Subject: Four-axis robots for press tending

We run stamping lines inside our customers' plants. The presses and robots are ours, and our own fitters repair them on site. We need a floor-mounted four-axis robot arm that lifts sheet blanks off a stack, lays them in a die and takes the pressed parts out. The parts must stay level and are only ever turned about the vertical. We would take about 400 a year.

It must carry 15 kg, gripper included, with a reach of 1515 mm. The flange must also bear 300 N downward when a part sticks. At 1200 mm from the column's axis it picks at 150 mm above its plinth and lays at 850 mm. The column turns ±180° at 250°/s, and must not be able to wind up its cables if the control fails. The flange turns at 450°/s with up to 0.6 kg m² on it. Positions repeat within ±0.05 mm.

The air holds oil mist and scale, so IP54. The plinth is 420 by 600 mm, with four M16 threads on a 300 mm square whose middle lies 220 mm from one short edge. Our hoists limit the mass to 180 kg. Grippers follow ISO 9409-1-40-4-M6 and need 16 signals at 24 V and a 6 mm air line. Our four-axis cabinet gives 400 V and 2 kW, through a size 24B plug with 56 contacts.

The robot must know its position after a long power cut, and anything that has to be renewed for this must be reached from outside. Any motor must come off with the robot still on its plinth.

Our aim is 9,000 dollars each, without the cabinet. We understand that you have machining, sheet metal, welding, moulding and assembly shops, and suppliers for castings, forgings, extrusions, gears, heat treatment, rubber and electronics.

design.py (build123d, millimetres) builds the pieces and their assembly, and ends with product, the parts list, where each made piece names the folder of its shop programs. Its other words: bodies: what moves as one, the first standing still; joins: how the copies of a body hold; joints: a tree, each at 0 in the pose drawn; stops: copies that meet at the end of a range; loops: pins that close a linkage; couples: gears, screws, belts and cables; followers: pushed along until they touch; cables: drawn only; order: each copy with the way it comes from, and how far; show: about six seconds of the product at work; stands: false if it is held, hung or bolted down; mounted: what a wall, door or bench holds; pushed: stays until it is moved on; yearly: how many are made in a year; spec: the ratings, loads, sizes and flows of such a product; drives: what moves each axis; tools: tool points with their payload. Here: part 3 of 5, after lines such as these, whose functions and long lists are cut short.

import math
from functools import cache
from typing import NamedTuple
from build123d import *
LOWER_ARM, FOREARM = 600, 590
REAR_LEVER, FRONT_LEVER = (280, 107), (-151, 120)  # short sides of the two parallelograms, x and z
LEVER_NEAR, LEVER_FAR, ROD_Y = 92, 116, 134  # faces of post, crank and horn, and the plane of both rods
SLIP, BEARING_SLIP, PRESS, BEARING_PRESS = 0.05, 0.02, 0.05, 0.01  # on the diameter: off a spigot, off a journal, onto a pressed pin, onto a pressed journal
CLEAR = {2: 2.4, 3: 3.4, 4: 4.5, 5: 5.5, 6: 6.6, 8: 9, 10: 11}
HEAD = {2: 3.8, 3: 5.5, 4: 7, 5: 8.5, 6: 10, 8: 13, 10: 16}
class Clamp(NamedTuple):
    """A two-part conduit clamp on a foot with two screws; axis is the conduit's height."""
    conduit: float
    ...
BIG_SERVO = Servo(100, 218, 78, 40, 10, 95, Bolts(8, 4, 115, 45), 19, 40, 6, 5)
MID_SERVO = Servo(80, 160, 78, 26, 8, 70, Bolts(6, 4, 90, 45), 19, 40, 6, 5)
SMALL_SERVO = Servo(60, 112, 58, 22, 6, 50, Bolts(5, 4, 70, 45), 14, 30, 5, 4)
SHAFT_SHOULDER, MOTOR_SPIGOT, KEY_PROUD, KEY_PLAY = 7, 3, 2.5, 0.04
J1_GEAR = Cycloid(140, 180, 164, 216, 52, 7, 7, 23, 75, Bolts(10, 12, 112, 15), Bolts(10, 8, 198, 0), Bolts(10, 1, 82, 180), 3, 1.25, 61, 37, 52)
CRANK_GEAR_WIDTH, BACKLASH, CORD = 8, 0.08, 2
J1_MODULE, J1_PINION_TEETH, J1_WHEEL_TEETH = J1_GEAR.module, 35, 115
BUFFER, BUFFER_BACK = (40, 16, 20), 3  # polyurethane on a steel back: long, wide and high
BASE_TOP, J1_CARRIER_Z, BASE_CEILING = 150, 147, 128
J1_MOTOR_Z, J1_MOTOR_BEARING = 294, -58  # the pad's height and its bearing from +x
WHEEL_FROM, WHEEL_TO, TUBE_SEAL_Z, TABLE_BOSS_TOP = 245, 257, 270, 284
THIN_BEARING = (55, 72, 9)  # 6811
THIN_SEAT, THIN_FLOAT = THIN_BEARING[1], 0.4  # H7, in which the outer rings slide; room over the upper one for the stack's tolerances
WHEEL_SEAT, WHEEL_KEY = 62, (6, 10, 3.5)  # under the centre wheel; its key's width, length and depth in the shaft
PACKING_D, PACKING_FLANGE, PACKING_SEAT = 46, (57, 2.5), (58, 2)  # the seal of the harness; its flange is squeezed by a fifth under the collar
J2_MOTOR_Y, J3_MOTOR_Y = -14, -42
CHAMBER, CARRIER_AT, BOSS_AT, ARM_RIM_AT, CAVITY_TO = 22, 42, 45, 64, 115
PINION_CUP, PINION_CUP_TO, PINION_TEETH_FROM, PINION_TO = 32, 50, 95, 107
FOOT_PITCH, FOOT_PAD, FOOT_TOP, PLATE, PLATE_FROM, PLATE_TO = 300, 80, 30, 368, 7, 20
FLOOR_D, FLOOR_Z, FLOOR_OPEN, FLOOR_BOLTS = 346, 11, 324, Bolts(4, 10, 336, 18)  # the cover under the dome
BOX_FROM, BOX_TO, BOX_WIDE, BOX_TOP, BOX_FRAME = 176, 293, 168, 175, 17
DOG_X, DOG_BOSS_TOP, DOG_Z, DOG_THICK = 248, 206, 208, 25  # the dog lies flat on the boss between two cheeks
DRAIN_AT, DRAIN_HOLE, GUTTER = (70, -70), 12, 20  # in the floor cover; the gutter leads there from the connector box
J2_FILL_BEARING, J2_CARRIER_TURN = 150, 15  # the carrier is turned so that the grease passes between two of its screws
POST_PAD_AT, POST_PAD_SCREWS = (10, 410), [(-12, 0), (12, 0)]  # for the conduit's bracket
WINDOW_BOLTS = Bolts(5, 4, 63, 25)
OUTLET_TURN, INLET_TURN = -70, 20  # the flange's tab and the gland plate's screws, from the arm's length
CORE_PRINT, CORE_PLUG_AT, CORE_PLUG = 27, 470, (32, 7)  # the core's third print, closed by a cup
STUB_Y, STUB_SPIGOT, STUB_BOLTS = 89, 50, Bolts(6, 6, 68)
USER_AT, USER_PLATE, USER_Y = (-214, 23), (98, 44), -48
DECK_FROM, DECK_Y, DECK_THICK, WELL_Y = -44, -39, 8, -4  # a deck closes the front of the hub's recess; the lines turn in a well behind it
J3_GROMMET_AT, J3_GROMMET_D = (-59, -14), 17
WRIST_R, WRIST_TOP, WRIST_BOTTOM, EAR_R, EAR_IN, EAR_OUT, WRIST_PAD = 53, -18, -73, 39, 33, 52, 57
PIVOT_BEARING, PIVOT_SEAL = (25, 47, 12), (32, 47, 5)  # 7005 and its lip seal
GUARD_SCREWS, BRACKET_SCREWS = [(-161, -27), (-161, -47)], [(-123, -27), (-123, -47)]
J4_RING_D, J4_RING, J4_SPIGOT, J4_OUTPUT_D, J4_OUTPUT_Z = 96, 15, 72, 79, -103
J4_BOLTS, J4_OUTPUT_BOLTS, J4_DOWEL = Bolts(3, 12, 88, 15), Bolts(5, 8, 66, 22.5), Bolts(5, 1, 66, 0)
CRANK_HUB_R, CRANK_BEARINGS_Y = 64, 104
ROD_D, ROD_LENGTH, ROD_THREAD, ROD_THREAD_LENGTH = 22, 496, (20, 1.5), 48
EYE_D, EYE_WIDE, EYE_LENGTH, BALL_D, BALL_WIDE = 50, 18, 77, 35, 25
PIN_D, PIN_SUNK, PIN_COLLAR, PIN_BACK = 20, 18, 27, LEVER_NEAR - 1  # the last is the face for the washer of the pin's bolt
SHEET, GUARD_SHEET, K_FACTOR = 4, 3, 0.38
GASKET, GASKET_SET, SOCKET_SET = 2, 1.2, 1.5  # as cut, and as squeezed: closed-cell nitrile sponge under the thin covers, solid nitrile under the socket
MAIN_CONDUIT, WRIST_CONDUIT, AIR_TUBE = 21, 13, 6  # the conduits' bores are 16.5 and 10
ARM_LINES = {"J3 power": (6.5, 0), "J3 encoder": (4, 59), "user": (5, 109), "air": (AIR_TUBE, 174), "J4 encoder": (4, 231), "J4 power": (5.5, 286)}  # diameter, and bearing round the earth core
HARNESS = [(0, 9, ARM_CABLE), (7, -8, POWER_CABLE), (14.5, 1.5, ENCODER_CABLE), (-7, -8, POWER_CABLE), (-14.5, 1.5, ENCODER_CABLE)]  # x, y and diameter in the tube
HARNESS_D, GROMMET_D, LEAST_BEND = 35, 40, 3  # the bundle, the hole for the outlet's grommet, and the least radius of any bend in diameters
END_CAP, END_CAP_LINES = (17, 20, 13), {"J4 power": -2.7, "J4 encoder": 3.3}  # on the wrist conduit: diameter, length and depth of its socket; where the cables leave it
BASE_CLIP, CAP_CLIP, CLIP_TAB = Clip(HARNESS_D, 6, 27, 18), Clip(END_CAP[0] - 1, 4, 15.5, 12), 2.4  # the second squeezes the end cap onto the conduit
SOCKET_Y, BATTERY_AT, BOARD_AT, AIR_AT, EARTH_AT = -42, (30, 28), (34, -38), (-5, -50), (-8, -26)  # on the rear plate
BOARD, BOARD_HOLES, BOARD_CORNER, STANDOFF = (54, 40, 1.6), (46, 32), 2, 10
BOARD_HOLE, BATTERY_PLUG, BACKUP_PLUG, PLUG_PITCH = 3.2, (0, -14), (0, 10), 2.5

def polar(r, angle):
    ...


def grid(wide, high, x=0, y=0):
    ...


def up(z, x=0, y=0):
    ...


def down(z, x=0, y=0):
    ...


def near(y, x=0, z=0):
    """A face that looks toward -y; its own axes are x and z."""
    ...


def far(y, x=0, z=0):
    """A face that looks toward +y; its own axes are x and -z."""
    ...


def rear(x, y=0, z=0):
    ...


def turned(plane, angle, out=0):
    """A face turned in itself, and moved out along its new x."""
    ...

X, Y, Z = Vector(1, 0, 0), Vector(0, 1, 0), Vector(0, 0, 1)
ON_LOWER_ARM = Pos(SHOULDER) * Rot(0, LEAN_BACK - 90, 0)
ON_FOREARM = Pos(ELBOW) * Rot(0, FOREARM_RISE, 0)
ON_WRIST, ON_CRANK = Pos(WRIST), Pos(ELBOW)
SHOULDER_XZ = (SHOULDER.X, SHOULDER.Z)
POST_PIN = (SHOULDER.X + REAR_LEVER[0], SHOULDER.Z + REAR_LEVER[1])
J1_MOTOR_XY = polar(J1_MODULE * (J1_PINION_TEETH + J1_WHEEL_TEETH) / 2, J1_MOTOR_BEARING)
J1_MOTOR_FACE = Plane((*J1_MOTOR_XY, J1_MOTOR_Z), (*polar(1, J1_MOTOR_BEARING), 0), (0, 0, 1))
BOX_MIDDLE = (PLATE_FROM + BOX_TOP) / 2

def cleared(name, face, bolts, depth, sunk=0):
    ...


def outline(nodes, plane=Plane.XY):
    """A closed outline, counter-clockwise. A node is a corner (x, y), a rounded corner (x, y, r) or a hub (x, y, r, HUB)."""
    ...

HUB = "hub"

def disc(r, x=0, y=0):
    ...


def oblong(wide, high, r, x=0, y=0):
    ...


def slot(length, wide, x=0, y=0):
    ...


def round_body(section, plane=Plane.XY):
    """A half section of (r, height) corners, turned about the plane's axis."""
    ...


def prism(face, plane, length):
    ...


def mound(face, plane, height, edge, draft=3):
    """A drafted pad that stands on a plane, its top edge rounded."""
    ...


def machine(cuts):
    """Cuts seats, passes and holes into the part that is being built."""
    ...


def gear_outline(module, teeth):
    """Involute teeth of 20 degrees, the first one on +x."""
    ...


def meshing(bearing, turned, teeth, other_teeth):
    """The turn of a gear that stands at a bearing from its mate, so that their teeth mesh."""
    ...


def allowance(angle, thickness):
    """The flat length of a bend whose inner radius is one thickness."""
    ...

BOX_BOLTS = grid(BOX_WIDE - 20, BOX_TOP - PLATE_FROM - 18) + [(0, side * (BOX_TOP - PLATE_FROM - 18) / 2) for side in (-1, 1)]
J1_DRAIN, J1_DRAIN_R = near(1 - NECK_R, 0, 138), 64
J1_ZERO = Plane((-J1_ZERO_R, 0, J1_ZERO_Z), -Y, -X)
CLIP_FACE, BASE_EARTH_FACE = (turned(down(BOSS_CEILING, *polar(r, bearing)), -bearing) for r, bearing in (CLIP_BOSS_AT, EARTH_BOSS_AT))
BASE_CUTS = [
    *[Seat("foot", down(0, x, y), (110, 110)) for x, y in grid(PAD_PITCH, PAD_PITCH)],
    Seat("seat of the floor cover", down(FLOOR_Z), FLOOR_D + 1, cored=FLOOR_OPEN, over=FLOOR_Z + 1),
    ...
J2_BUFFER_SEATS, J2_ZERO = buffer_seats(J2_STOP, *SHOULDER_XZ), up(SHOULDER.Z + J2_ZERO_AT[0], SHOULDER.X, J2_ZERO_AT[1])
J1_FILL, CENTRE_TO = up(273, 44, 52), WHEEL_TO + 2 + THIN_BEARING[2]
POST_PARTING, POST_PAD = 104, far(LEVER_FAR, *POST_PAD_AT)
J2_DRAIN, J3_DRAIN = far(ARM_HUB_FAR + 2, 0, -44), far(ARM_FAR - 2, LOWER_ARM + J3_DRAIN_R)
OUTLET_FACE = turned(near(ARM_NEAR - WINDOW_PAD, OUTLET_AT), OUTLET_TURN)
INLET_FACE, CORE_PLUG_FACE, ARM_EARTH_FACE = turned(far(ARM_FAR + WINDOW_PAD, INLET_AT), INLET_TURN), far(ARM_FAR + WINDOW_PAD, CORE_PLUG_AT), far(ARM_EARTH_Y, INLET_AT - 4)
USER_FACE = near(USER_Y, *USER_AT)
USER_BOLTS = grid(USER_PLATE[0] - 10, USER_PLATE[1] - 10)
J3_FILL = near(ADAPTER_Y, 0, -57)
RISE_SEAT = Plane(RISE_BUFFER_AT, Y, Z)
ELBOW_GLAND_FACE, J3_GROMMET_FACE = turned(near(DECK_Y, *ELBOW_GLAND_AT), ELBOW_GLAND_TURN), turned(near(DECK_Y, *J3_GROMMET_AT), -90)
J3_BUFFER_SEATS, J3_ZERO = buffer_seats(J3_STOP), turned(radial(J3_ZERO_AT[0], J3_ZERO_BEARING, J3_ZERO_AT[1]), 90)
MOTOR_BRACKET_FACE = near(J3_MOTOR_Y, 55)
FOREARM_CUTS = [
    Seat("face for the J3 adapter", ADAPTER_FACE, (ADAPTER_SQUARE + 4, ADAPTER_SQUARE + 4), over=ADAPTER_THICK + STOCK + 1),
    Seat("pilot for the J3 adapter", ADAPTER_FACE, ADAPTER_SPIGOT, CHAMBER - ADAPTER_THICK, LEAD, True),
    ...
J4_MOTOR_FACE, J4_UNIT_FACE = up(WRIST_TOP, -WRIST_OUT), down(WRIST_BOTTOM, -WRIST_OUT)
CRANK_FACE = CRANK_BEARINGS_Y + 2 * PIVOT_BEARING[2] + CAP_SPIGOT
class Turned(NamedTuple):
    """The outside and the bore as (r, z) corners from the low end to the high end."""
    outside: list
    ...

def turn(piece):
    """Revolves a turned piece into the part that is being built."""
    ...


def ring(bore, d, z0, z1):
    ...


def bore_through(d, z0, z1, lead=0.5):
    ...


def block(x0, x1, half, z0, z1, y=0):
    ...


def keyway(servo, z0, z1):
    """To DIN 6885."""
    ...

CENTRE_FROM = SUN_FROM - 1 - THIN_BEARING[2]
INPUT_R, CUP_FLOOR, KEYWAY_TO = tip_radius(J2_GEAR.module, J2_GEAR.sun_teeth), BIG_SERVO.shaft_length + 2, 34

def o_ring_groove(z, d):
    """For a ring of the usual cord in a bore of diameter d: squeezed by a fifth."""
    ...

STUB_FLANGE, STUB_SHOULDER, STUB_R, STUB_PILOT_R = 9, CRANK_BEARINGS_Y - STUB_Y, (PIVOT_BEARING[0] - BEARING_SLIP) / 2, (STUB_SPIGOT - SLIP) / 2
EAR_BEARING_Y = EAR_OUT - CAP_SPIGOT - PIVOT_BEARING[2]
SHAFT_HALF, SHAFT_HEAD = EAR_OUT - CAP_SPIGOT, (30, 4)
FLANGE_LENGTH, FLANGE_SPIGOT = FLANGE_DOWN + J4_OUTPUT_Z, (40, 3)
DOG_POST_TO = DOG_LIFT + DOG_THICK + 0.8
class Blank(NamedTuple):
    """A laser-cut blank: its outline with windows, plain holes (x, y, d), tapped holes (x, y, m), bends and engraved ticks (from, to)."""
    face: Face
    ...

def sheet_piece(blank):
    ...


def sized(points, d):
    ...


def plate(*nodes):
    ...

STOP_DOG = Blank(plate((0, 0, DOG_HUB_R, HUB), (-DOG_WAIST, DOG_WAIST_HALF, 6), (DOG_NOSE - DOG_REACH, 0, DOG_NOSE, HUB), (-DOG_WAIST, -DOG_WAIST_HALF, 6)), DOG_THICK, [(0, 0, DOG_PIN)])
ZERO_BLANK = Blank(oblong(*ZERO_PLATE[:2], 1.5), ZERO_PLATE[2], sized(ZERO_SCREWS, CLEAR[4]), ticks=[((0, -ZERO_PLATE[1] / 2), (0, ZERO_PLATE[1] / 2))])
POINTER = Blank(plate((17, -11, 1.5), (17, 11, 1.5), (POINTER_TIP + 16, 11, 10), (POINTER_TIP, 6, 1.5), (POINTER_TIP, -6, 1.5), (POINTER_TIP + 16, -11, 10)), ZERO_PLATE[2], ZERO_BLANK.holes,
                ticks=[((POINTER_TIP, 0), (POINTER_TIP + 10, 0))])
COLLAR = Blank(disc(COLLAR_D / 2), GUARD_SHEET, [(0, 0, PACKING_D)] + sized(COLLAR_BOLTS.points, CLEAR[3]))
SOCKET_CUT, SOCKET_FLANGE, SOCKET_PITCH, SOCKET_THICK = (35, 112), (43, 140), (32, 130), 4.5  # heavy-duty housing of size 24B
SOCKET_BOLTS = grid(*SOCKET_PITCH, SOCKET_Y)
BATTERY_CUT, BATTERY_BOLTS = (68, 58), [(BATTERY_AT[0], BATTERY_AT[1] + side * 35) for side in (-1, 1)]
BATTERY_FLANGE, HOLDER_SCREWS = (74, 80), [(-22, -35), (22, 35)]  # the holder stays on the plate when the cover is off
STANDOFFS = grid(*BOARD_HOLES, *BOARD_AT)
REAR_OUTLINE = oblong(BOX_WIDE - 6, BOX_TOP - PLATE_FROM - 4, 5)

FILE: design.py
REAR_PLATE = Blank(REAR_OUTLINE - oblong(*SOCKET_CUT, 2, SOCKET_Y) - oblong(*BATTERY_CUT, 2, *BATTERY_AT), SHEET,
                   sized(BOX_BOLTS, CLEAR[5]) + sized(STANDOFFS, 4.2) + [(*AIR_AT, 12.2)], sized(SOCKET_BOLTS + BATTERY_BOLTS, 4) + [(*EARTH_AT, 5)]
                   + [(BATTERY_AT[0] + x, BATTERY_AT[1] + y, 3) for x, y in HOLDER_SCREWS])
REAR_GASKET = Blank(REAR_OUTLINE - oblong(BOX_WIDE - 2 * BOX_FRAME, BOX_TOP - PLATE_FROM - 2 * BOX_FRAME + 4, 6), GASKET, sized(BOX_BOLTS, CLEAR[5]))

SOCKET_GASKET = Blank(oblong(*SOCKET_FLANGE, 4) - oblong(*SOCKET_CUT, 2), GASKET, sized(grid(*SOCKET_PITCH), CLEAR[4]))
BATTERY_GASKET = Blank(oblong(*BATTERY_FLANGE, 5) - oblong(*BATTERY_CUT, 2), GASKET, sized([(0, y - BATTERY_AT[1]) for _, y in BATTERY_BOLTS], CLEAR[4]) + sized(HOLDER_SCREWS, CLEAR[3]))
FLOOR_COVER = Blank(disc(FLOOR_D / 2), 2, sized(FLOOR_BOLTS.points, CLEAR[4]) + [(*DRAIN_AT, DRAIN_HOLE)])
FLOOR_GASKET = Blank(disc(FLOOR_D / 2) - disc(FLOOR_OPEN / 2), GASKET, sized(FLOOR_BOLTS.points, CLEAR[4]))
BATTERY_COVER = Blank(oblong(*BATTERY_FLANGE, 5, *BATTERY_AT), 2, sized(BATTERY_BOLTS, CLEAR[4]))

MAIN_CLAMP, WRIST_CLAMP = Clamp(MAIN_CONDUIT, 46, 30, 20, 17), Clamp(WRIST_CONDUIT, 34, 15, 9.5, 11.5)
OUTLET_CLAMP_X = 72
CONDUIT_FLANGE = Blank(plate((0, 0, 38, HUB), (30, -30, 12), (100, -30, 5), (100, 30, 5), (30, 30, 12)), SHEET,
                       [(0, 0, GROMMET_D)] + sized(WINDOW_BOLTS.points, CLEAR[5]), sized(MAIN_CLAMP.screws(OUTLET_CLAMP_X), 4))
GLAND_PLATE = Blank(disc(38), SHEET, [(0, 0, 28.6)] + sized(WINDOW_BOLTS.points, CLEAR[5]))
POST_CLAMP_AT, POST_CLAMP_TURN = (-97, 50), 213  # the conduit leaves it toward the axis of J2
POST_BRACKET = Blank(plate((22, -12, 5), (22, 12, 5), (-100, 86, 5), (-129, 67, 5), (-94, 13, 5), (-22, -12, 10)), SHEET,
                     sized(POST_PAD_SCREWS, CLEAR[5]), sized(MAIN_CLAMP.screws(*POST_CLAMP_AT, POST_CLAMP_TURN), 4))
MOTOR_CLAMP_X, MOTOR_CLAMP_TURN = 146, 15
MOTOR_BRACKET = Blank(plate((-8, -20, 6), (100, -20, 10), (120, -30, 10), (166, -30, 4), (166, 30, 4), (120, 30, 10), (100, 20, 10), (-8, 20, 6)), SHEET,
                      [(0, side * 11, CLEAR[5]) for side in (-1, 1)], sized(MAIN_CLAMP.screws(MOTOR_CLAMP_X, 0, MOTOR_CLAMP_TURN), 4), [(11.5, 90)])
USER_FITTINGS, USER_SOCKET = [(-24, 2), (0, 2)], (25, -3)
USER_BLANK = Blank(oblong(*USER_PLATE, 4), 2, sized(USER_BOLTS, CLEAR[4]) + sized([*USER_FITTINGS, USER_SOCKET], 12.2))
SLOT_CLAMP_X = 38
SLOT_BRACKET = Blank(plate((-8, -18, 3), (29, -18, 2), (31, -24, 2), (47, -24, 3), (47, 24, 3), (31, 24, 2), (29, 18, 2), (-8, 18, 3)), SHEET,
                     [(0, side * 10, CLEAR[5]) for side in (-1, 1)], sized(WRIST_CLAMP.screws(SLOT_CLAMP_X), 4), [(23.5, 60)])
WRIST_CLAMP_AT = (78, 17)
WRIST_BRACKET = Blank(plate((-11, -17, 3), (40, -17, 10), (70, -3, 2), (70, -8, 2), (86, -8, 3), (86, 0, 2), (94, 0, 2), (94, 32, 2), (86, 32, 2), (86, 42, 4), (70, 42, 4), (70, 29, 2), (40, 19, 10), (-11, 19, 3)), SHEET,
                      [(0, side * 10, CLEAR[5]) for side in (-1, 1)], sized(WRIST_CLAMP.screws(*WRIST_CLAMP_AT), 4), [(14, 30), (35, -30)])

GUARD_FRONT, GUARD_SIDE, GUARD_HIGH, GUARD_SLANT = 34, 20, 102, 64
GUARD_EAR, CAP_SLOPE = (-19, 66), 20  # the screw of the clip that holds the conduit's end, and the conduit's rise there
GUARD_FLANK = (WRIST_PAD - GUARD_FRONT / 2) / math.sin(math.radians(GUARD_SLANT))


def guard_blank():
    """Side, flank, front, flank and side, with a tab under the first side and an ear behind it, a notch for the horn under the last, and vents."""
    def gained(angle):
        return allowance(angle, GUARD_SHEET) - 2 * GUARD_SHEET * math.tan(math.radians(angle / 2))

    angles = (GUARD_SLANT, 90 - GUARD_SLANT, 90 - GUARD_SLANT, GUARD_SLANT)
    bends, x = [], -9
    for length, angle in zip((GUARD_SIDE, GUARD_FLANK, GUARD_FRONT, GUARD_FLANK), angles):
        x += length + gained(angle) / 2
        bends.append((x, angle))
        x += gained(angle) / 2
    foot, head, (ear_x, ear_y) = 13, 13 + GUARD_HIGH, GUARD_EAR
    face = plate((0, -20, 7, HUB), (8.5, foot, 1), (x - 18, foot, 2), (x - 5, foot + 17, 2), (x + GUARD_SIDE, foot + 17, 2), (x + GUARD_SIDE, head, 2), (-9, head, 2),
                 (-9, ear_y + 9, 3), (ear_x - 3, ear_y + 5, 4), (ear_x - 10, ear_y - 7, 2), (-9, ear_y - 10, 2), (-9, foot, 5))
    vents = [((bends[k][0] + bends[k + 1][0]) / 2 + side * apart, foot + up_, 5) for k, apart in enumerate((11, 9, 11)) for side in (-1, 1) for up_ in (18, 39, 68, 89)]
    return Blank(face, GUARD_SHEET, [(0, 0, CLEAR[5]), (0, -20, CLEAR[5])] + vents, [(*GUARD_EAR, CAP_CLIP.m)], bends)


GUARD = guard_blank()


def make_stop_dog():
    return sheet_piece(STOP_DOG)


def make_zero_plate():
    return sheet_piece(ZERO_BLANK)


def make_pointer():
    return sheet_piece(POINTER)


def make_collar():
    return sheet_piece(COLLAR)


def make_post_bracket():
    return sheet_piece(POST_BRACKET)


def make_rear_plate():
    return sheet_piece(REAR_PLATE)


def make_rear_gasket():
    return sheet_piece(REAR_GASKET)


def make_socket_gasket():
    return sheet_piece(SOCKET_GASKET)


def make_battery_gasket():
    return sheet_piece(BATTERY_GASKET)


def make_floor_cover():
    return sheet_piece(FLOOR_COVER)


def make_floor_gasket():
    return sheet_piece(FLOOR_GASKET)


def make_battery_cover():
    return sheet_piece(BATTERY_COVER)


def make_conduit_flange():
    return sheet_piece(CONDUIT_FLANGE)


def make_gland_plate():
    return sheet_piece(GLAND_PLATE)


def make_motor_bracket():
    return sheet_piece(MOTOR_BRACKET)


def make_user_plate():
    return sheet_piece(USER_BLANK)


def make_slot_bracket():
    return sheet_piece(SLOT_BRACKET)


def make_wrist_bracket():
    return sheet_piece(WRIST_BRACKET)


def make_guard():
    return sheet_piece(GUARD)


def make_battery_board():
    with BuildPart() as board:
        with BuildSketch():
            RectangleRounded(*BOARD[:2], BOARD_CORNER)
            with GridLocations(*BOARD_HOLES, 2, 2):
                Circle(BOARD_HOLE / 2, mode=Mode.SUBTRACT)
        extrude(amount=BOARD[2])
    return board.part


# ======================================================================== bought: fasteners, seals and bearings

def hexagon(across_flats, z0, z1):
    return prism(outline([polar(across_flats / math.sqrt(3), 60 * k) for k in range(6)]), up(z0), z1 - z0)


@cache
def make_cap_screw(m, length):
    """ISO 4762."""
    with BuildPart() as screw:
        turn(Turned([(0.4 * m, -length), (m / 2, 0.1 * m - length), (m / 2, 0), (HEAD[m] / 2, 0), (HEAD[m] / 2, 0.9 * m), (HEAD[m] / 2 - 0.1 * m, m)]))
        add(hexagon({2: 1.5, 3: 2.5, 4: 3, 5: 4, 6: 5, 8: 6, 10: 8}[m], 0.45 * m, m), mode=Mode.SUBTRACT)
    return screw.part


@cache
def make_button_screw(m, length):
    """ISO 7380."""
    head, high, key = {3: (5.7, 1.65, 2), 4: (7.6, 2.2, 2.5), 8: (14, 4.4, 5)}[m]
    with BuildPart() as screw:
        turn(Turned([(0.4 * m, -length), (m / 2, 0.1 * m - length), (m / 2, 0), (head / 2, 0), (head / 2, 0.15 * high), (0.45 * head, 0.4 * high), (0.22 * head, high)]))
        add(hexagon(key, 0.4 * high, high), mode=Mode.SUBTRACT)
    return screw.part


@cache
def make_countersunk_screw(m, length):
    """ISO 10642."""
    with BuildPart() as screw:
        turn(Turned([(0.4 * m, -length), (m / 2, 0.1 * m - length), (m / 2, -0.62 * m), (1.12 * m, 0)]))
        add(hexagon(2 * m / 3, -0.4 * m, 0), mode=Mode.SUBTRACT)
    return screw.part


@cache
def make_dowel(d, length):
    """ISO 2338."""
    with BuildPart() as dowel:
        turn(Turned([(0.4 * d, 0), (d / 2, 0.1 * d), (d / 2, length - 0.1 * d), (0.4 * d, length)]))
    return dowel.part


@cache
def make_nut(m, across_flats, high):
    with BuildPart() as nut:
        turn(Turned([(across_flats / 2, 0), (0.58 * across_flats, 0.18 * high), (0.58 * across_flats, 0.82 * high), (across_flats / 2, high)], [(m / 2, 0), (m / 2, high)]))
        add(hexagon(across_flats, 0, high), mode=Mode.INTERSECT)
    return nut.part


@cache
def make_ring(bore, d, high):
    """A washer, a standoff, or one ring of a bearing."""
    with BuildPart() as washer:
        turn(Turned([(d / 2, 0), (d / 2, high)], [(bore / 2, 0), (bore / 2, high)]))
    return washer.part


def raceway(bearing, deep_groove, play=0, inset=0):
    """The land of an inner ring, from face to face."""
    bore, d, wide = bearing
    land = bore / 2 + 0.15 * (d - bore) + play
    groove = [(land, wide / 2 - 2), (land - 0.8, wide / 2), (land, wide / 2 + 2)] if deep_groove else []
    return [(land, inset), *groove, (land, wide - inset)]


def make_inner_ring(bearing, deep_groove=False):
    bore, _, wide = bearing
    with BuildPart() as race:
        turn(Turned(raceway(bearing, deep_groove), bore_through(bore, 0, wide, 0.5)))
    return race.part


def make_outer_ring(bearing, deep_groove=False):
    """With its balls and seals."""
    bore, d, wide = bearing
    rim = d / 2 - 0.14 * (d - bore)
    with BuildPart() as race:
        turn(Turned([(d / 2 - 0.3, 0), (d / 2, 0.3), (d / 2, wide - 0.3), (d / 2 - 0.3, wide)], [(rim, 0), (rim, 0.6), *raceway(bearing, deep_groove, 0.02, 0.6), (rim, wide - 0.6), (rim, wide)]))
    return race.part


def make_lip_seal(seal):
    """DIN 3760 A."""
    bore, d, wide = seal
    with BuildPart() as lip:
        revolve(outline([(bore / 2 + 0.8, 0), (d / 2, 0), (d / 2, wide), (d / 2 - 1.5, wide), (d / 2 - 1.5, 1.5), (bore / 2 + 2.2, 1.5), (bore / 2 + 2.2, wide - 1), (bore / 2, wide - 1.6)], Plane.XZ), Axis.Z)
    return lip.part


def o_ring_size(d):
    """The stock bore for a spigot of diameter d: a little stretched in its groove."""
    return d - 2 * CORD


def make_o_ring(d):
    """For a groove in a spigot of diameter d."""
    with BuildPart() as cord:
        Torus(o_ring_groove(0, d)[2] + CORD / 2, CORD / 2)
    return cord.part


def make_screw_plug():
    """DIN 908, M10 x 1."""
    with BuildPart() as plug:
        turn(Turned([(4.4, -8), (5, -7.4), (5, 0), (7, 0), (7, 2.5), (6.5, 3)]))
        add(hexagon(5, -2, 3), mode=Mode.SUBTRACT)
    return plug.part


def make_taper_plug():
    """DIN 906, M10 x 1."""
    with BuildPart() as plug:
        turn(Turned([(4.4, -8), (5, -7.4), (5, 0)]))
        add(hexagon(5, -4, 0), mode=Mode.SUBTRACT)
    return plug.part


def make_core_plug():
    """DIN 443."""
    d, high = CORE_PLUG
    with BuildPart() as cup:
        turn(Turned([(d / 2 - 1, -high), (d / 2, 1 - high), ((d + PRESS) / 2, 0)], [(0, 1 - high), (d / 2 - 1, 1 - high), (d / 2 - 1, 0)]))
    return cup.part


def make_key():
    """DIN 6885 A."""
    with BuildPart() as key:
        extrude(slot(WHEEL_KEY[1], WHEEL_KEY[0]), WHEEL_KEY[2] + KEY_PROUD)
    return key.part


def make_buffer_back():
    with BuildPart() as back:
        with BuildSketch():
            RectangleRounded(*BUFFER[:2], 2)
            Circle(CLEAR[5] / 2, mode=Mode.SUBTRACT)
        extrude(amount=BUFFER_BACK)
    return back.part


def make_buffer():
    with BuildPart() as buffer:
        with BuildSketch(up(BUFFER_BACK)):
            RectangleRounded(*BUFFER[:2], 2)
            Circle(HEAD[5] / 2 + 0.5, mode=Mode.SUBTRACT)
        extrude(amount=BUFFER[2] - BUFFER_BACK)
        chamfer(buffer.faces().sort_by(Axis.Z)[-1].outer_wire().edges(), 1)
    return buffer.part


def make_rod_end():
    """The eye lies about z, the shank points to +x."""
    along = Plane((0, 0, 0), (0, 1, 0), (1, 0, 0))
    with BuildPart() as eye:
        turn(Turned([(EYE_D / 2 - 2, -EYE_WIDE / 2), (EYE_D / 2, 2 - EYE_WIDE / 2), (EYE_D / 2, EYE_WIDE / 2 - 2), (EYE_D / 2 - 2, EYE_WIDE / 2)]))
        add(round_body([(0, 19), (8, 19), (13.5, 36), (13.5, EYE_LENGTH - 12), (0, EYE_LENGTH - 12)], along))
        add(along * hexagon(30, EYE_LENGTH - 13, EYE_LENGTH))
        add(along * ring(0, ROD_THREAD[0], EYE_LENGTH - 35, EYE_LENGTH), mode=Mode.SUBTRACT)
        Sphere(BALL_D / 2 + 0.02, mode=Mode.SUBTRACT)
    return eye.part


def make_rod_end_ball():
    with BuildPart() as ball:
        Sphere(BALL_D / 2)
        add(ring(PIN_D, 2 * BALL_D, -BALL_WIDE / 2, BALL_WIDE / 2), mode=Mode.INTERSECT)
    return ball.part


# ======================================================================== bought: servo motors; the shaft points to +z, the sockets to +x

SOCKET_TO, PLUG_AXIS, PLUG_LENGTH = 64, 84, 70
POWER_THREAD, SIGNAL_THREAD = ROUND_PLUGS = 23, 17  # M23 x 1 and M17 x 1: neither plug goes onto the other's socket
PLUG_SWIVEL = 12  # J2's power plug is turned, so that its cable can bend in front of the cheek
FLAT_PLUGS, FLAT_PLUG_SCREWS, FLAT_PLUG_GRIP = [(28, 24, 11), (16, 24, 7)], [(0, -8), (0, 8)], 4  # for power and encoder of the two smaller motors: long, wide and high


def stations(servo):
    """The bore of the frame, and the z of the stator's two ends and of the frame's end."""
    body = servo.length - servo.cap_length
    return 0.84 * servo.frame, -2 * servo.flange, -0.72 * body, -body


def sockets(servo):
    """Power with brake, and encoder: y and z of each."""
    return {BIG_SERVO: [(13, -128), (-13, -203)], MID_SERVO: [(0, -66), (0, -136)], SMALL_SERVO: [(0, -44), (0, -98)]}[servo]


def round_sockets(servo):
    """The places and threads of the sockets for the round plugs."""
    return list(zip(sockets(servo), ROUND_PLUGS)) if servo is BIG_SERVO else []


def flat_sockets(servo):
    """The faces for the flat plugs. J3's cables leave toward the shaft, J4's toward each other."""
    ways = {BIG_SERVO: [], MID_SERVO: [Z, Z], SMALL_SERVO: [-Z, Z]}[servo]
    return [Plane((servo.frame / 2 + 1, y, z), way, X) for (y, z), way in zip(sockets(servo), ways)]


def make_motor(servo):
    bore, front, _, back = stations(servo)
    half, notch = servo.frame / 2, servo.bolts.d / math.sqrt(8) - HEAD[servo.bolts.m] / 2 - 1
    with BuildPart() as motor:
        with BuildSketch(Plane.XY):
            add(oblong(servo.frame, servo.frame, servo.frame / 14))
            with Locations(servo.bolts.points):
                Circle(CLEAR[servo.bolts.m] / 2, mode=Mode.SUBTRACT)
        extrude(amount=-servo.flange)
        with BuildSketch(up(-servo.flange)):
            Rectangle(servo.frame - 1, servo.frame - 1)
            with GridLocations(2 * notch + half, 2 * notch + half, 2, 2):
                RectangleRounded(half, half, HEAD[servo.bolts.m] / 2, mode=Mode.SUBTRACT)
        extrude(amount=back + servo.flange)
        with BuildSketch(up(back)):
            Rectangle(servo.cap, servo.cap)
            if servo is BIG_SERVO:
                chamfer(vertices(), 10)
            else:
                with GridLocations(2 * notch + half - 1, 2 * notch + half - 1, 2, 2):
                    RectangleRounded(half, half, HEAD[servo.bolts.m] / 2, mode=Mode.SUBTRACT)
        extrude(amount=-servo.cap_length)
        chamfer(motor.faces().sort_by(Axis.Z)[0].edges(), 1)
        add(round_body([(0, 0), ((servo.spigot - SLIP) / 2, 0), ((servo.spigot - SLIP) / 2, MOTOR_SPIGOT - 0.5), (servo.spigot / 2 - 0.5, MOTOR_SPIGOT), (0, MOTOR_SPIGOT)]))
        for (y, z), d in round_sockets(servo):
            add(prism(oblong(26, 26, 3), rear(30, y, z), SOCKET_TO - 40))
            add(rear(0, y, z) * ring(d - 4, d, SOCKET_TO - 10, SOCKET_TO))
        for face, size in zip(flat_sockets(servo), FLAT_PLUGS):
            add(prism(oblong(*size[:2], 2), face.offset(-4), 4))
            add(prism(oblong(10, 8, 1, 1), face, 3))  # the socket, off centre so that the plug fits one way only
            add([prism(disc(1, x, y), face.offset(-5), 5) for x, y in FLAT_PLUG_SCREWS], mode=Mode.SUBTRACT)
        journal = servo.shaft / 2 + 3.03
        add(round_body([(0, 5), (0, 4 - servo.length), (0.34 * servo.frame, 4 - servo.length), (0.34 * servo.frame, back - 2), (journal, back - 2), (journal, back + 5),
                        (bore / 2, back + 5), (bore / 2, front), (journal, front), (journal, 5)]), mode=Mode.SUBTRACT)
    return motor.part


def make_stator(servo):
    bore, front, end, _ = stations(servo)
    heads, gap = 0.12 * (front - end), 0.24 * servo.frame
    with BuildPart() as stator:
        turn(Turned([(bore / 2 - 4, end), (bore / 2 - 4, end + heads), (bore / 2, end + heads), (bore / 2, front - heads), (bore / 2 - 4, front - heads), (bore / 2 - 4, front - 1)], [(gap, end), (gap, front - 1)]))
    return stator.part


def make_brake(servo):
    """Spring-applied, released by 24 V; it grips the rotor's disc."""
    bore, _, end, back = stations(servo)
    with BuildPart() as brake:
        turn(Turned([(bore / 2, back + 5), (bore / 2, end - 2)], [(servo.shaft / 2 + 5, back + 5), (servo.shaft / 2 + 5, end - 2)], [], [(end - 9.1, end - 5.9, 0.33 * servo.frame + 1)]))
    return brake.part


def make_encoder(servo):
    back = stations(servo)[3]
    with BuildPart() as encoder:
        turn(Turned([(0.3 * servo.frame, 7 - servo.length), (0.3 * servo.frame, back - 2)], [(0, back - 11), (4.1, back - 11), (4.1, back - 2)]))
    return encoder.part


def make_rotor(servo):
    _, front, end, back = stations(servo)
    shaft, journal, magnets, lining = (servo.shaft - BEARING_SLIP) / 2, servo.shaft / 2 + 3, 0.24 * servo.frame - 0.6, 0.33 * servo.frame
    with BuildPart() as rotor:
        turn(Turned([(4, back - 10), (4, back - 1), (journal, back - 1), (journal, end - 9), (lining, end - 9), (lining, end - 6), (journal, end - 6), (journal, end + 8), (magnets, end + 8), (magnets, front - 8),
                     (journal + 2, front - 8), (journal + 2, front - 0.05), (journal, front - 0.05), (journal, SHAFT_SHOULDER), (shaft, SHAFT_SHOULDER), (shaft, servo.shaft_length - 0.8), (shaft - 0.8, servo.shaft_length)],
                    [(0, servo.shaft_length - 20), (servo.end_thread / 2, servo.shaft_length - 20), (servo.end_thread / 2, servo.shaft_length)]))
        add(block(shaft - 2, servo.shaft / 2 + KEY_PROUD, servo.key / 2, SHAFT_SHOULDER + 3, min(KEYWAY_TO, servo.shaft_length) - 2))
    return rotor.part


def make_round_plug(d, cable):
    """A right-angle plug; its insert goes into the socket along -z, its cable leaves along +x. Key and contacts are left out"""
    neck, nut, tail = PLUG_AXIS - SOCKET_TO + 10, d / 2 + 2.5, cable / 4 + 4.5
    with BuildPart() as plug:
        turn(Turned([(nut, 0), (nut, 12), (10.8, 12), (10.8, neck + 9), (9, neck + 11.5)]))
        add(ring(d - 4.4, d, 0, 10), mode=Mode.SUBTRACT)
        add(ring(0, d, 0, 1), mode=Mode.SUBTRACT)
        add(round_body([(0, 0), (10.5, 0), (10.5, 40), (tail + 2, 40), (tail + 2, PLUG_LENGTH - 12), (tail + 1, PLUG_LENGTH - 12), (tail, PLUG_LENGTH), (0, PLUG_LENGTH)], Plane((0, 0, neck), (0, 1, 0), (1, 0, 0))))
    return plug.part


def make_flat_plug(size):
    with BuildPart() as plug:
        add(mound(oblong(*size[:2], 2), Plane.XY, size[2], 1, 4))
        add(prism(oblong(10.2, 8.2, 1, 1), Plane.XY, 3.2), mode=Mode.SUBTRACT)
        with Locations(up(size[2])), Locations(FLAT_PLUG_SCREWS):
            CounterBoreHole(CLEAR[2] / 2, HEAD[2] / 2 + 0.3, size[2] - FLAT_PLUG_GRIP)
    return plug.part


# ======================================================================== bought: reducers

def bearing_levels(gear):
    return gear.case_from + 4, gear.top - 13


def disc_levels(gear):
    """Where the two cycloid discs begin, and their thickness."""
    low, high = bearing_levels(gear)
    thick = (high - low - 9.5) / 2
    return (low + 8.5, low + 9 + thick), thick


def pillars(gear):
    return gear.crank_circle._replace(start=180 / gear.cranks).points


def make_reducer_case(gear):
    """The pin ring, with its flange and its lip seal."""
    low, high = bearing_levels(gear)
    r, inside, hub = (gear.body - SLIP) / 2, gear.inside / 2, gear.inside / 2 - 8
    foot = [(r, gear.case_from), (r, gear.flange_from)] if gear.flange_from > gear.case_from else []
    with BuildPart() as case:
        turn(Turned([*foot, (gear.flange / 2, gear.flange_from), (gear.flange / 2, gear.flange_to), (r, gear.flange_to), (r, gear.top - 1), (r - 1, gear.top)],
                    [(hub + 0.1, gear.case_from), (hub + 0.1, low - 1), (inside, low - 1), (inside, low + 8.02), (inside - 3, low + 8.02), (inside - 3, high - 0.02), (inside, high - 0.02), (inside, high + 9), (hub + 2, high + 9), (hub + 2, gear.top)],
                    [o_ring_groove(gear.flange_to + 7, gear.body)]))
        with Locations(up(gear.flange_to)), Locations(gear.case_bolts.points):
            Cylinder(CLEAR[gear.case_bolts.m] / 2, gear.flange_to, align=(Align.CENTER, Align.CENTER, Align.MAX), mode=Mode.SUBTRACT)
        if gear.sunk:
            add([prism(disc(HEAD[gear.case_bolts.m] / 2 + 0.5, x, y), up(gear.flange_from), gear.sunk) for x, y in gear.case_bolts.points], mode=Mode.SUBTRACT)
    return case.part


def make_reducer_carrier(gear):
    """Shaft flange, pillars and hold flange."""
    low, high = bearing_levels(gear)
    r, hub = (gear.carrier - SLIP) / 2, gear.inside / 2 - 8
    with BuildPart() as carrier:
        turn(Turned([(r - 0.5, 0), (r, 0.5), (r, gear.case_from - 1), (hub, gear.case_from - 1), (hub, low + 8)], [(gear.hollow / 2, 0), (gear.hollow / 2, low + 8)]))
        add(ring(gear.hollow, 2 * hub, high, gear.top))
        add([prism(disc(gear.inside / 11, x, y), up(low + 8), high - low - 8) for x, y in pillars(gear)])
        add([prism(disc(8.03, x, y), up(11.9), gear.top) for x, y in gear.crank_circle.points], mode=Mode.SUBTRACT)
        add([prism(disc(gear.carrier_bolts.m / 2, x, y), up(0), 18) for x, y in gear.carrier_bolts.points], mode=Mode.SUBTRACT)
        add([prism(disc(gear.dowel.m / 2 + 0.02, x, y), up(0), 11) for x, y in gear.dowel.points], mode=Mode.SUBTRACT)
        if gear is J1_GEAR:
            add(ring(0, THIN_SEAT, gear.top - THIN_BEARING[2], gear.top), mode=Mode.SUBTRACT)
            add(ring(0, THIN_BEARING[1] - 6, gear.top - THIN_BEARING[2] - 1, gear.top), mode=Mode.SUBTRACT)
            add(prism(disc(3, 0, -J1_DRAIN_R), up(0), low + 8), mode=Mode.SUBTRACT)
        else:
            add(ring(0, PINION_CUP + 3, 0, PINION_CUP_TO - CARRIER_AT + 2), mode=Mode.SUBTRACT)
    return carrier.part


def make_main_bearing(gear):
    return make_ring(gear.inside - 16, gear.inside - 0.04, 8)


def make_cycloid_disc(gear):  # its lobes are left plain
    with BuildPart() as lobed:
        with BuildSketch():
            Circle(gear.inside / 2 - 3.5)
            Circle(gear.hollow / 2 + 0.5, mode=Mode.SUBTRACT)
            with Locations(gear.crank_circle.points):
                Circle(12.1, mode=Mode.SUBTRACT)
            with Locations(pillars(gear)):
                Circle(gear.inside / 11 + 1, mode=Mode.SUBTRACT)
        extrude(amount=disc_levels(gear)[1])
    return lobed.part


def make_crankshaft(gear):
    levels, thick = disc_levels(gear)
    with BuildPart() as crank:
        add(ring(0, 16, 12, gear.top + 1))
        add([prism(disc(11, side), up(z), thick) for side, z in zip((1, -1), levels)])
        add(prism(gear_outline(gear.module, gear.crank_teeth), up(gear.top + 1), CRANK_GEAR_WIDTH))
    return crank.part


J4_OUTPUT = WRIST_BOTTOM - J4_OUTPUT_Z  # the strain-wave unit counts z down from its mounting face
J4_O_RING_Z = -4.5  # in the spigot: it closes the gear room, which is greased for life


def zero_mark(d, z0, z1):
    """The scribed line of J4's zero, on the near side."""
    return block(-0.4, 0.4, 0.5, z0, z1, d / 2)


def make_circular_spline():
    """With the outer ring of the crossed-roller bearing."""
    r = (J4_SPIGOT - SLIP) / 2
    with BuildPart() as spline:
        turn(Turned([(r - 0.5, -9), (r, -8.5), (r, 0), (J4_RING_D / 2, 0), (J4_RING_D / 2, J4_RING - 0.5), (J4_RING_D / 2 - 0.5, J4_RING)],
                    [(25.6, -9), (25.6, 1), (32.03, 1), (32.03, 5), (36.03, 9), (32.03, 13), (32.03, J4_RING)], [o_ring_groove(J4_O_RING_Z, J4_SPIGOT)]))
        machine([J4_RING_HOLES])
        add(zero_mark(J4_RING_D, 0, J4_RING), mode=Mode.SUBTRACT)
    return spline.part


J4_RING_HOLES = cleared("screws", up(J4_RING), J4_BOLTS, J4_RING)


def make_flexspline():
    """With the inner ring of the crossed-roller bearing, which is the output."""
    with BuildPart() as cup:
        turn(Turned([(25.5, -9), (25.5, 3), (32, 3), (32, 5), (36, 9), (32, 13), (32, J4_RING + 0.5), (J4_OUTPUT_D / 2, J4_RING + 0.5), (J4_OUTPUT_D / 2, J4_OUTPUT)],
                    [(24.7, -9), (24.7, 19), (8, 19), (8, J4_OUTPUT)]))
        add(ring(0, FLANGE_SPIGOT[0], J4_OUTPUT - FLANGE_SPIGOT[1] - 1, J4_OUTPUT), mode=Mode.SUBTRACT)
        add([prism(disc(2.5, x, y), down(J4_OUTPUT), 11) for x, y in J4_OUTPUT_BOLTS.points], mode=Mode.SUBTRACT)
        add(prism(disc(J4_DOWEL.m / 2 + 0.02, *J4_DOWEL.points[0]), down(J4_OUTPUT), 7), mode=Mode.SUBTRACT)
        add(zero_mark(J4_OUTPUT_D, J4_RING, J4_OUTPUT), mode=Mode.SUBTRACT)
    return cup.part


WAVE_HUB = WRIST_BOTTOM - WRIST_TOP + SHAFT_SHOULDER


def make_wave_generator():
    """With its flexible bearing and a long keyed hub."""
    floor = WAVE_HUB + SMALL_SERVO.shaft_length - SHAFT_SHOULDER + 1
    with BuildPart() as generator:
        turn(Turned([(13, WAVE_HUB), (13, -8), (24.65, -8), (24.65, 0)], [(SMALL_SERVO.shaft / 2, WAVE_HUB), (SMALL_SERVO.shaft / 2, floor), (CLEAR[4] / 2, floor), (CLEAR[4] / 2, 0)]))
        add(keyway(SMALL_SERVO, WAVE_HUB, floor), mode=Mode.SUBTRACT)
    return generator.part


# ======================================================================== bought: harness fittings

def make_conduit_clamp(size):
    along = rear(-size.length / 2, 0, size.axis)
    with BuildPart() as clamp:
        with BuildSketch():
            RectangleRounded(size.length - 2, size.pitch + 12, 4)
            with Locations(size.screws()):
                Circle(CLEAR[4] / 2, mode=Mode.SUBTRACT)
        extrude(amount=4)
        add(block(2 - size.length / 2, size.length / 2 - 2, size.conduit / 2, 0, size.axis))
        add(round_body([(0, 0), (size.r, 0, 1), (size.r, size.length, 1), (0, size.length)], along))
        if size is MAIN_CLAMP:
            add([along * ring(0, 2 * size.r + 2.4, z, z + 4) for z in (3, size.length - 7)])
        split(bisect_by=Plane.XY)
        add(along * ring(0, size.conduit + 0.4, 0, size.length), mode=Mode.SUBTRACT)  # the cap's joint, and the rib that sits in a corrugation, are left out
    return clamp.part


def make_conduit_gland(size):
    """The conduit leaves it along +x."""
    neck, mouth = size.axis - size.bend, rear(0, 0, size.axis)
    with BuildPart() as gland:
        turn(Turned([(size.thread / 2, -size.thread_length), (size.thread / 2, 0), (13, 0), (13, neck)]))
        add(hexagon(size.across_flats, 0, 6))
        add(ring(0, size.bore, -size.thread_length, neck), mode=Mode.SUBTRACT)
        revolve(gland.faces().sort_by(Axis.Z)[-1], Axis((size.bend, 0, neck), Y), 90)
        add(mouth * ring(MAIN_CONDUIT + 0.6, 29, size.bend, size.length))
    return gland.part


def make_clip(size):
    tab = size.out + size.m + 2
    with BuildPart() as clip:
        add(prism(oblong(tab, size.wide - 3, 3, size.out - tab / 2) - disc(CLEAR[size.m] / 2), Plane.XY, CLIP_TAB))
        add(far(-size.wide / 2, size.out, size.axis.Z) * ring(size.d, size.d + 5.6, 0, size.wide))
    return clip.part


def make_end_cap():
    """It seals the conduit's end round both cables."""
    d, length, socket = END_CAP
    with BuildPart() as cap:
        turn(Turned([(d / 2, 0), (d / 2, length - 1), (d / 2 - 1, length)], [(WRIST_CONDUIT / 2, 0), (WRIST_CONDUIT / 2, socket), (0, socket)]))
        for name, y in END_CAP_LINES.items():
            with Locations((0, y)):
                Hole(ARM_LINES[name][0] / 2)
    return cap.part


J3_GROMMET_LINES = {"J3 power": -2.8, "J3 encoder": 4}


def make_j3_grommet():
    r = J3_GROMMET_D / 2
    with BuildPart() as grommet:
        turn(Turned([(r - 0.5, -DECK_THICK), (r + 0.2, 1 - DECK_THICK), (r + 0.2, 0), (r + 2, 0), (r + 2, 1.5), (r + 1, 2.5)]))
        for name, y in J3_GROMMET_LINES.items():
            with Locations((0, y)):
                Hole(ARM_LINES[name][0] / 2)
    return grommet.part


def make_drain_plug():
    """Water runs out through its filter, spray and dust stay outside; the filter is left out"""
    r, sheet = DRAIN_HOLE / 2, FLOOR_COVER.thickness
    with BuildPart() as drain:
        turn(Turned([(r + 0.3, -0.6), (r + 0.8, 0), (r + 0.2, 0), (r + 0.2, sheet), (r + 3, sheet), (r + 3, sheet + 2), (r + 2, sheet + 3)], bore_through(5, -0.6, sheet + 3)))
    return drain.part


COUPLING_LENGTH = 48


def make_wrist_coupling():
    """Plug and socket, mated and locked."""
    with BuildPart() as coupling:
        turn(Turned([(6, 0), (8, 4), (8, 18), (9.5, 18), (9.5, 30), (8, 30), (8, COUPLING_LENGTH - 4), (6, COUPLING_LENGTH)]))
    return coupling.part


def make_air_coupling():
    """A bulkhead push-in fitting with its own sealing ring."""
    with BuildPart() as coupling:
        turn(Turned([(6, -14), (6, 0), (7, 0), (7, 13), (6, 13), (6, 16)]))
        add(hexagon(17, 0, 5))
        add(ring(0, AIR_TUBE, -14, 16), mode=Mode.SUBTRACT)
    return coupling.part


FORK_LENGTH, FORK_PITCH = 36, 11


def make_air_fork():
    """A push-in Y: in at z = 0, out at the far end."""
    with BuildPart() as fork:
        add([ring(0, 10.5, 0, 16), prism(slot(FORK_PITCH + 10.5, 10.5), up(16), FORK_LENGTH - 16)])
        add([ring(0, AIR_TUBE, 0, 19), prism(slot(FORK_PITCH + 4, 4), up(18), 4)], mode=Mode.SUBTRACT)
        add([prism(disc(AIR_TUBE / 2, side * FORK_PITCH / 2), up(21), FORK_LENGTH) for side in (-1, 1)], mode=Mode.SUBTRACT)
    return fork.part

def make_standoff():
    """Self-clinching, and closed at the plate's outer face."""
    with BuildPart() as standoff:  # its flush head and the groove that the sheet is forced into are left out
        turn(Turned([(2.1, 0), (2.1, STANDOFF)], [(0, STANDOFF - 6), (1.5, STANDOFF - 6), (1.5, STANDOFF)]))
    return standoff.part


LUG_LENGTH, LUG_AXIS = 16, 2.5


def make_earth_lug():
    """A ring terminal; its barrel points to +x."""
    with BuildPart() as terminal:
        add(prism(outline([(0, 0, 5, HUB), (9, 0, 2.5, HUB)]) - disc(2.65), Plane.XY, 1))
        add(Plane((0, 0, LUG_AXIS), (0, 1, 0), (1, 0, 0)) * ring(3, 4.8, 8, LUG_LENGTH))
    return terminal.part


def make_user_socket():
    with BuildPart() as socket:
        turn(Turned([(6, -12), (6, 0), (8, 0), (8, 12), (7, 13)], [(0, 5), (5, 5), (5, 13)]))
        add(prism(oblong(22, 22, 3), up(0), 2.5))
    return socket.part


def make_base_socket():
    """A heavy-duty bulkhead housing of size 24B with its insert and two locking levers."""
    lever = outline([(22, 8, 6, HUB), (50, 20, 4), (52, 36, 3), (44, 45, 3), (26, 45, 2), (26, 38, 2), (38, 37, 2), (37, 30, 2), (21, 26, 3)])
    with BuildPart() as socket:
        with BuildSketch():
            RectangleRounded(*SOCKET_FLANGE, 4)
            with GridLocations(*SOCKET_PITCH, 2, 2):
                Circle(CLEAR[4] / 2, mode=Mode.SUBTRACT)
        extrude(amount=SOCKET_THICK)
        add(prism(oblong(SOCKET_FLANGE[0], 120, 5), up(SOCKET_THICK), 27 - SOCKET_THICK))
        add(prism(oblong(34, 110, 2), up(-16), 16))
        add(prism(oblong(35, 110, 2), up(21), 6), mode=Mode.SUBTRACT)
        with Locations(up(21)), GridLocations(6.4, 7.2, 4, 14):
            Cylinder(1.4, 16, mode=Mode.SUBTRACT)
        for end in (lever, lever.mirror(Plane.YZ)):
            add([prism(end, rear(x), 4) for x in (-25.5, 21.5)])
            add(prism(end & oblong(200, 10, 1, 0, 44), rear(-25.5), 51))
    return socket.part


CELL_D, CELL_LENGTH, CELL_PITCH, CELL_SUNK = 14.3, 50.3, 15.4, 4.6


def make_packing():
    """Each hole is a tight fit on its cable. The conduit ends in the largest; the rib that sits in its corrugation is left out"""
    r, (flange, thick), floor, top = PACKING_D / 2 + 0.2, PACKING_FLANGE, -PACKING_SEAT[1], COLLAR.thickness + 3
    with BuildPart() as packing:
        turn(Turned([(r, floor - 3), (r, floor), (flange / 2, floor), (flange / 2, floor + thick), (r, floor + thick), (r, top - 1.5), (r - 1.5, top)]))
        for x, y, d in HARNESS:
            with Locations((x, y)):
                Hole(d / 2)
        with Locations(up(top, *HARNESS[0][:2])):
            Hole(MAIN_CONDUIT / 2, top - floor)
    return packing.part


OUTLET_BEND, OUTLET_BEND_FROM, OUTLET_SLOPE = 65, 48, 60  # the conduit's radius from the outlet to its clamp, where it ends, and its angle


def make_outlet_grommet():
    """With a lip on each side of the sheet."""
    r = GROMMET_D / 2
    with BuildPart() as grommet:
        turn(Turned([(r, -2), (r + 1, -0.6), (r + 1, 0), (r + 0.2, 0), (r + 0.2, SHEET), (r + 2, SHEET), (r + 2, SHEET + 0.5), (r + 1.5, SHEET + 1)]))
        with Locations(near(0, OUTLET_BEND_FROM, SHEET + MAIN_CLAMP.axis - OUTLET_BEND)):
            Torus(OUTLET_BEND, MAIN_CONDUIT / 2, mode=Mode.SUBTRACT)
    return grommet.part


def make_battery_holder():
    with BuildPart() as holder:
        add(prism(oblong(*BATTERY_FLANGE, 5), up(0), 3))
        add(prism(oblong(BATTERY_CUT[0] - 1, BATTERY_CUT[1] - 1, 2), down(0), 15))
        with Locations(up(3)), GridLocations(CELL_PITCH, 0, 4, 1):
            Box(CELL_D + 0.4, CELL_LENGTH, 2 * (3 + CELL_SUNK + CELL_D / 2), mode=Mode.SUBTRACT)
        with Locations([(0, y - BATTERY_AT[1]) for _, y in BATTERY_BOLTS]):
            Cylinder(CLEAR[4] / 2, 10, mode=Mode.SUBTRACT)
        with Locations(up(3)), Locations(HOLDER_SCREWS):
            CounterSinkHole(CLEAR[3] / 2, 1.12 * 3, 4, 90)
    return holder.part


def make_cell():
    with BuildPart() as cell:
        turn(Turned([(6.75, 0), (CELL_D / 2, 0.5), (CELL_D / 2, 48.6), (6.75, 49.1), (2.55, 49.1), (2.55, CELL_LENGTH)]))
    return cell.part


# ======================================================================== places of the copies

FLIP = Rot(180, 0, 0)
J1_REDUCER = Pos(0, 0, J1_CARRIER_Z)
J1_MOTOR = J1_MOTOR_FACE.location * FLIP
J1_SHAFT = Pos(*J1_MOTOR_XY, J1_MOTOR_Z) * Rot(0, 0, meshing(J1_MOTOR_BEARING, 0, J1_WHEEL_TEETH, J1_PINION_TEETH)) * FLIP
J2_SHAFT, J3_SHAFT = turned(far(J2_MOTOR_Y, *SHOULDER_XZ), -J2_CARRIER_TURN).location, ON_FOREARM * far(J3_MOTOR_Y).location
J2_MOTOR, J3_MOTOR = J2_SHAFT * Rot(0, 0, 90 + J2_CARRIER_TURN), J3_SHAFT * Rot(0, 0, 180)
J2_CARRIER, J3_CARRIER = J2_SHAFT * Pos(0, 0, CARRIER_AT), J3_SHAFT * Pos(0, 0, CARRIER_AT)
J2_CASE, J3_CASE = ON_LOWER_ARM * far(J2_MOTOR_Y + CARRIER_AT).location, ON_LOWER_ARM * far(J3_MOTOR_Y + CARRIER_AT, LOWER_ARM).location
J4_MOTOR, J4_UNIT = ON_WRIST * J4_MOTOR_FACE.location * FLIP, ON_WRIST * J4_UNIT_FACE.location
TOOL = J4_UNIT * Pos(0, 0, J4_OUTPUT)
STUB = ON_LOWER_ARM * far(STUB_Y, LOWER_ARM).location
PINS = [far(LEVER_FAR, *POST_PIN).location, ON_CRANK * far(LEVER_FAR, *REAR_LEVER).location, ON_CRANK * far(LEVER_FAR, *FRONT_LEVER).location, ON_WRIST * far(LEVER_FAR, *FRONT_LEVER).location]
BALLS = [pin * Pos(0, 0, ROD_Y - LEVER_FAR) for pin in PINS]
EYES = [Plane(BALLS[k].position, BALLS[j].position - BALLS[k].position, (0, 1, 0)).location for k, j in ((0, 1), (1, 0), (2, 3), (3, 2))]
RODS = [EYES[k] * Pos(length / 2, 0, 0) * Rot(0, 90, 0) * Rot(0, 0, 90) for k, length in ((0, LOWER_ARM), (2, FOREARM))]
EARS = [ON_WRIST * near(0).location, ON_WRIST * far(0).location]
PIVOT_BEARINGS = [*(ear * Pos(0, 0, EAR_BEARING_Y) for ear in EARS), *(ON_CRANK * far(CRANK_BEARINGS_Y + k * PIVOT_BEARING[2]).location for k in (0, 1))]
THIN_BEARINGS = [Pos(0, 0, CENTRE_FROM), Pos(0, 0, WHEEL_TO + 2)]
CAPS = [*(ear * Pos(0, 0, EAR_OUT) for ear in EARS), ON_CRANK * far(CRANK_FACE).location]
DOG_PIVOT = Pos(DOG_X, 0, DOG_BOSS_TOP)
BUFFERS = [*(seat.location for seat in J2_BUFFER_SEATS), *(ON_FOREARM * seat.location for seat in [*J3_BUFFER_SEATS, RISE_SEAT])]
ZERO_PLATES = [J1_ZERO.location, J2_ZERO.location, ON_FOREARM * J3_ZERO.location]
WRIST_AXLE = ON_FOREARM * near(0, -FOREARM).location
END_WASHERS = [*(ball * Pos(0, 0, BALL_WIDE / 2) for ball in BALLS), STUB * Pos(0, 0, STUB_SHOULDER + 2 * PIVOT_BEARING[2]), DOG_PIVOT * Pos(0, 0, DOG_POST_TO), WRIST_AXLE * Pos(0, 0, SHAFT_HALF)]
PIN_WASHERS = [pin * Pos(0, 0, PIN_BACK - LEVER_FAR) * FLIP for pin in PINS[1:]]
LOCK_NUTS = [eye * Pos(EYE_LENGTH, 0, 0) * Rot(0, 90, 0) for eye in EYES]
PLUGS = [J1_FILL.location, ON_LOWER_ARM * J2_DRAIN.location, ON_LOWER_ARM * J3_DRAIN.location, ON_FOREARM * J3_FILL.location, J1_DRAIN.location]
MOTOR_PLUGS = [motor * Plane((SOCKET_TO - 10, y, z), (0, 0, 1), (1, 0, 0)).location for motor in (J1_MOTOR, J2_MOTOR) for y, z in sockets(BIG_SERVO)]
MOTOR_PLUGS[2] *= Rot(0, 0, PLUG_SWIVEL)
POWER_PLUGS, ENCODER_PLUGS = ([motor * flat_sockets(servo)[k].location for motor, servo in ((J3_MOTOR, MID_SERVO), (J4_MOTOR, SMALL_SERVO))] for k in (0, 1))
REAR = rear(BOX_TO + GASKET_SET, 0, BOX_MIDDLE).location
REAR_OUT = REAR * Pos(0, 0, SHEET)
SOCKET, HOLDER = REAR_OUT * Pos(SOCKET_Y, 0, SOCKET_SET), REAR_OUT * Pos(*BATTERY_AT, GASKET_SET)
COVER = REAR_OUT * Pos(0, 0, 2 * GASKET_SET + 3)
EARTH_LUGS = [REAR * Pos(*EARTH_AT) * Rot(0, 0, 90) * FLIP, turned(BASE_EARTH_FACE, -60).location, ON_LOWER_ARM * ARM_EARTH_FACE.location]
HARNESS_CLIP, COLLAR_PLACE = CLIP_FACE.location, Pos(0, 0, TABLE_BOSS_TOP)
AIR_FORK = ON_FOREARM * Plane((-126, -8, 40), (0, 1, 0), (-1, 0, 0)).location
WRIST_COUPLING = ON_FOREARM * Plane((USER_AT[0] + COUPLING_LENGTH / 2, -3, 14), Y, -X).location
BOARD_PLACE = REAR_OUT * Pos(*BOARD_AT, -STANDOFF) * FLIP
OUTLET, INLET, USER = ON_LOWER_ARM * OUTLET_FACE.location, ON_LOWER_ARM * INLET_FACE.location, ON_FOREARM * USER_FACE.location
HALF_TURN = Rot(0, 0, 180)
GLAND = INLET * Pos(0, 0, SHEET) * Rot(0, 0, 180 - INLET_TURN)
HUB_GLAND, J3_GROMMET = ON_FOREARM * ELBOW_GLAND_FACE.location, ON_FOREARM * J3_GROMMET_FACE.location
FLOOR = down(FLOOR_Z - GASKET_SET).location
MOTOR_BRACKET_PLACE = ON_FOREARM * MOTOR_BRACKET_FACE.location * Pos(MOTOR_BRACKET_HOLES.points[0][0], 0) * HALF_TURN
SLOT_BRACKET_PLACE = ON_FOREARM * SLOT_BRACKET_HOLES.face.location * HALF_TURN
WRIST_BRACKET_PLACE = ON_WRIST * near(-WRIST_PAD, BRACKET_SCREWS[0][0], (BRACKET_SCREWS[0][1] + BRACKET_SCREWS[1][1]) / 2).location
GUARD_PLACE = ON_WRIST * Plane((GUARD_SCREWS[0][0], -WRIST_PAD - GUARD_SHEET, GUARD_SCREWS[0][1]), (-1, 0, 0), (0, 1, 0)).location
CAP_CLIP_PLACE = GUARD_PLACE * Pos(*GUARD_EAR, GUARD_SHEET) * Rot(0, 0, CAP_SLOPE - 90)
END_CAP_PLACE = CAP_CLIP_PLACE * Plane(CAP_CLIP.axis - Y * END_CAP[1] / 2, X, Y).location
MAIN_CLAMPS = [OUTLET * Pos(OUTLET_CLAMP_X, 0, SHEET), MOTOR_BRACKET_PLACE * MOTOR_BRACKET.on(MOTOR_CLAMP_X) * Pos(0, 0, SHEET) * Rot(0, 0, MOTOR_CLAMP_TURN),
               POST_PAD.location * Pos(*POST_CLAMP_AT, SHEET) * Rot(0, 0, POST_CLAMP_TURN)]
WRIST_CLAMPS = [SLOT_BRACKET_PLACE * SLOT_BRACKET.on(SLOT_CLAMP_X) * FLIP, WRIST_BRACKET_PLACE * WRIST_BRACKET.on(*WRIST_CLAMP_AT) * Pos(0, 0, SHEET)]
AIR_COUPLINGS = [REAR_OUT * Pos(*AIR_AT), *(USER * Pos(x, y, USER_BLANK.thickness) for x, y in USER_FITTINGS)]
BULKHEAD_NUTS = [REAR * Pos(*AIR_AT) * FLIP, *(USER * Pos(x, y) * FLIP * Rot(0, 0, 30) for x, y in [*USER_FITTINGS, USER_SOCKET])]


def at_points(place, points, z=0):
    return [place * Pos(x, y, z) for x, y in points]


def on_link(place, holes, lift=0):
    return [place * hole for hole in holes.places(lift)]


def case_screws(place, gear):
    return [hole * FLIP for hole in at_points(place, gear.case_bolts.points, gear.flange_from + gear.sunk)]


def crank_places(place, gear):
    return [place * Pos(x, y) * Rot(0, 0, meshing(360 * k / gear.cranks, 0, gear.sun_teeth, gear.crank_teeth)) for k, (x, y) in enumerate(gear.crank_circle.points)]


def stacked(place, levels):
    return [place * Pos(0, 0, z) for z in levels]


def at_each(places, points, z=0):
    return [spot for place in places for spot in at_points(place, points, z)]


# Socket cap screws of class 12.9: size, length, and where each head bears. Every screw but those of the earth goes in with thread locker, and liquid sealant lies under
# the motors' flanges, the J3 adapter, the reducers' carriers, the J4 unit, the tool flange, the gland plate and the conduit flange; neither is drawn
SCREWS = {
    "J1 carrier screw": (10, 35, J1_CARRIER_HOLES.places()),
    "J1 case screw": (10, 35, case_screws(J1_REDUCER, J1_GEAR)),
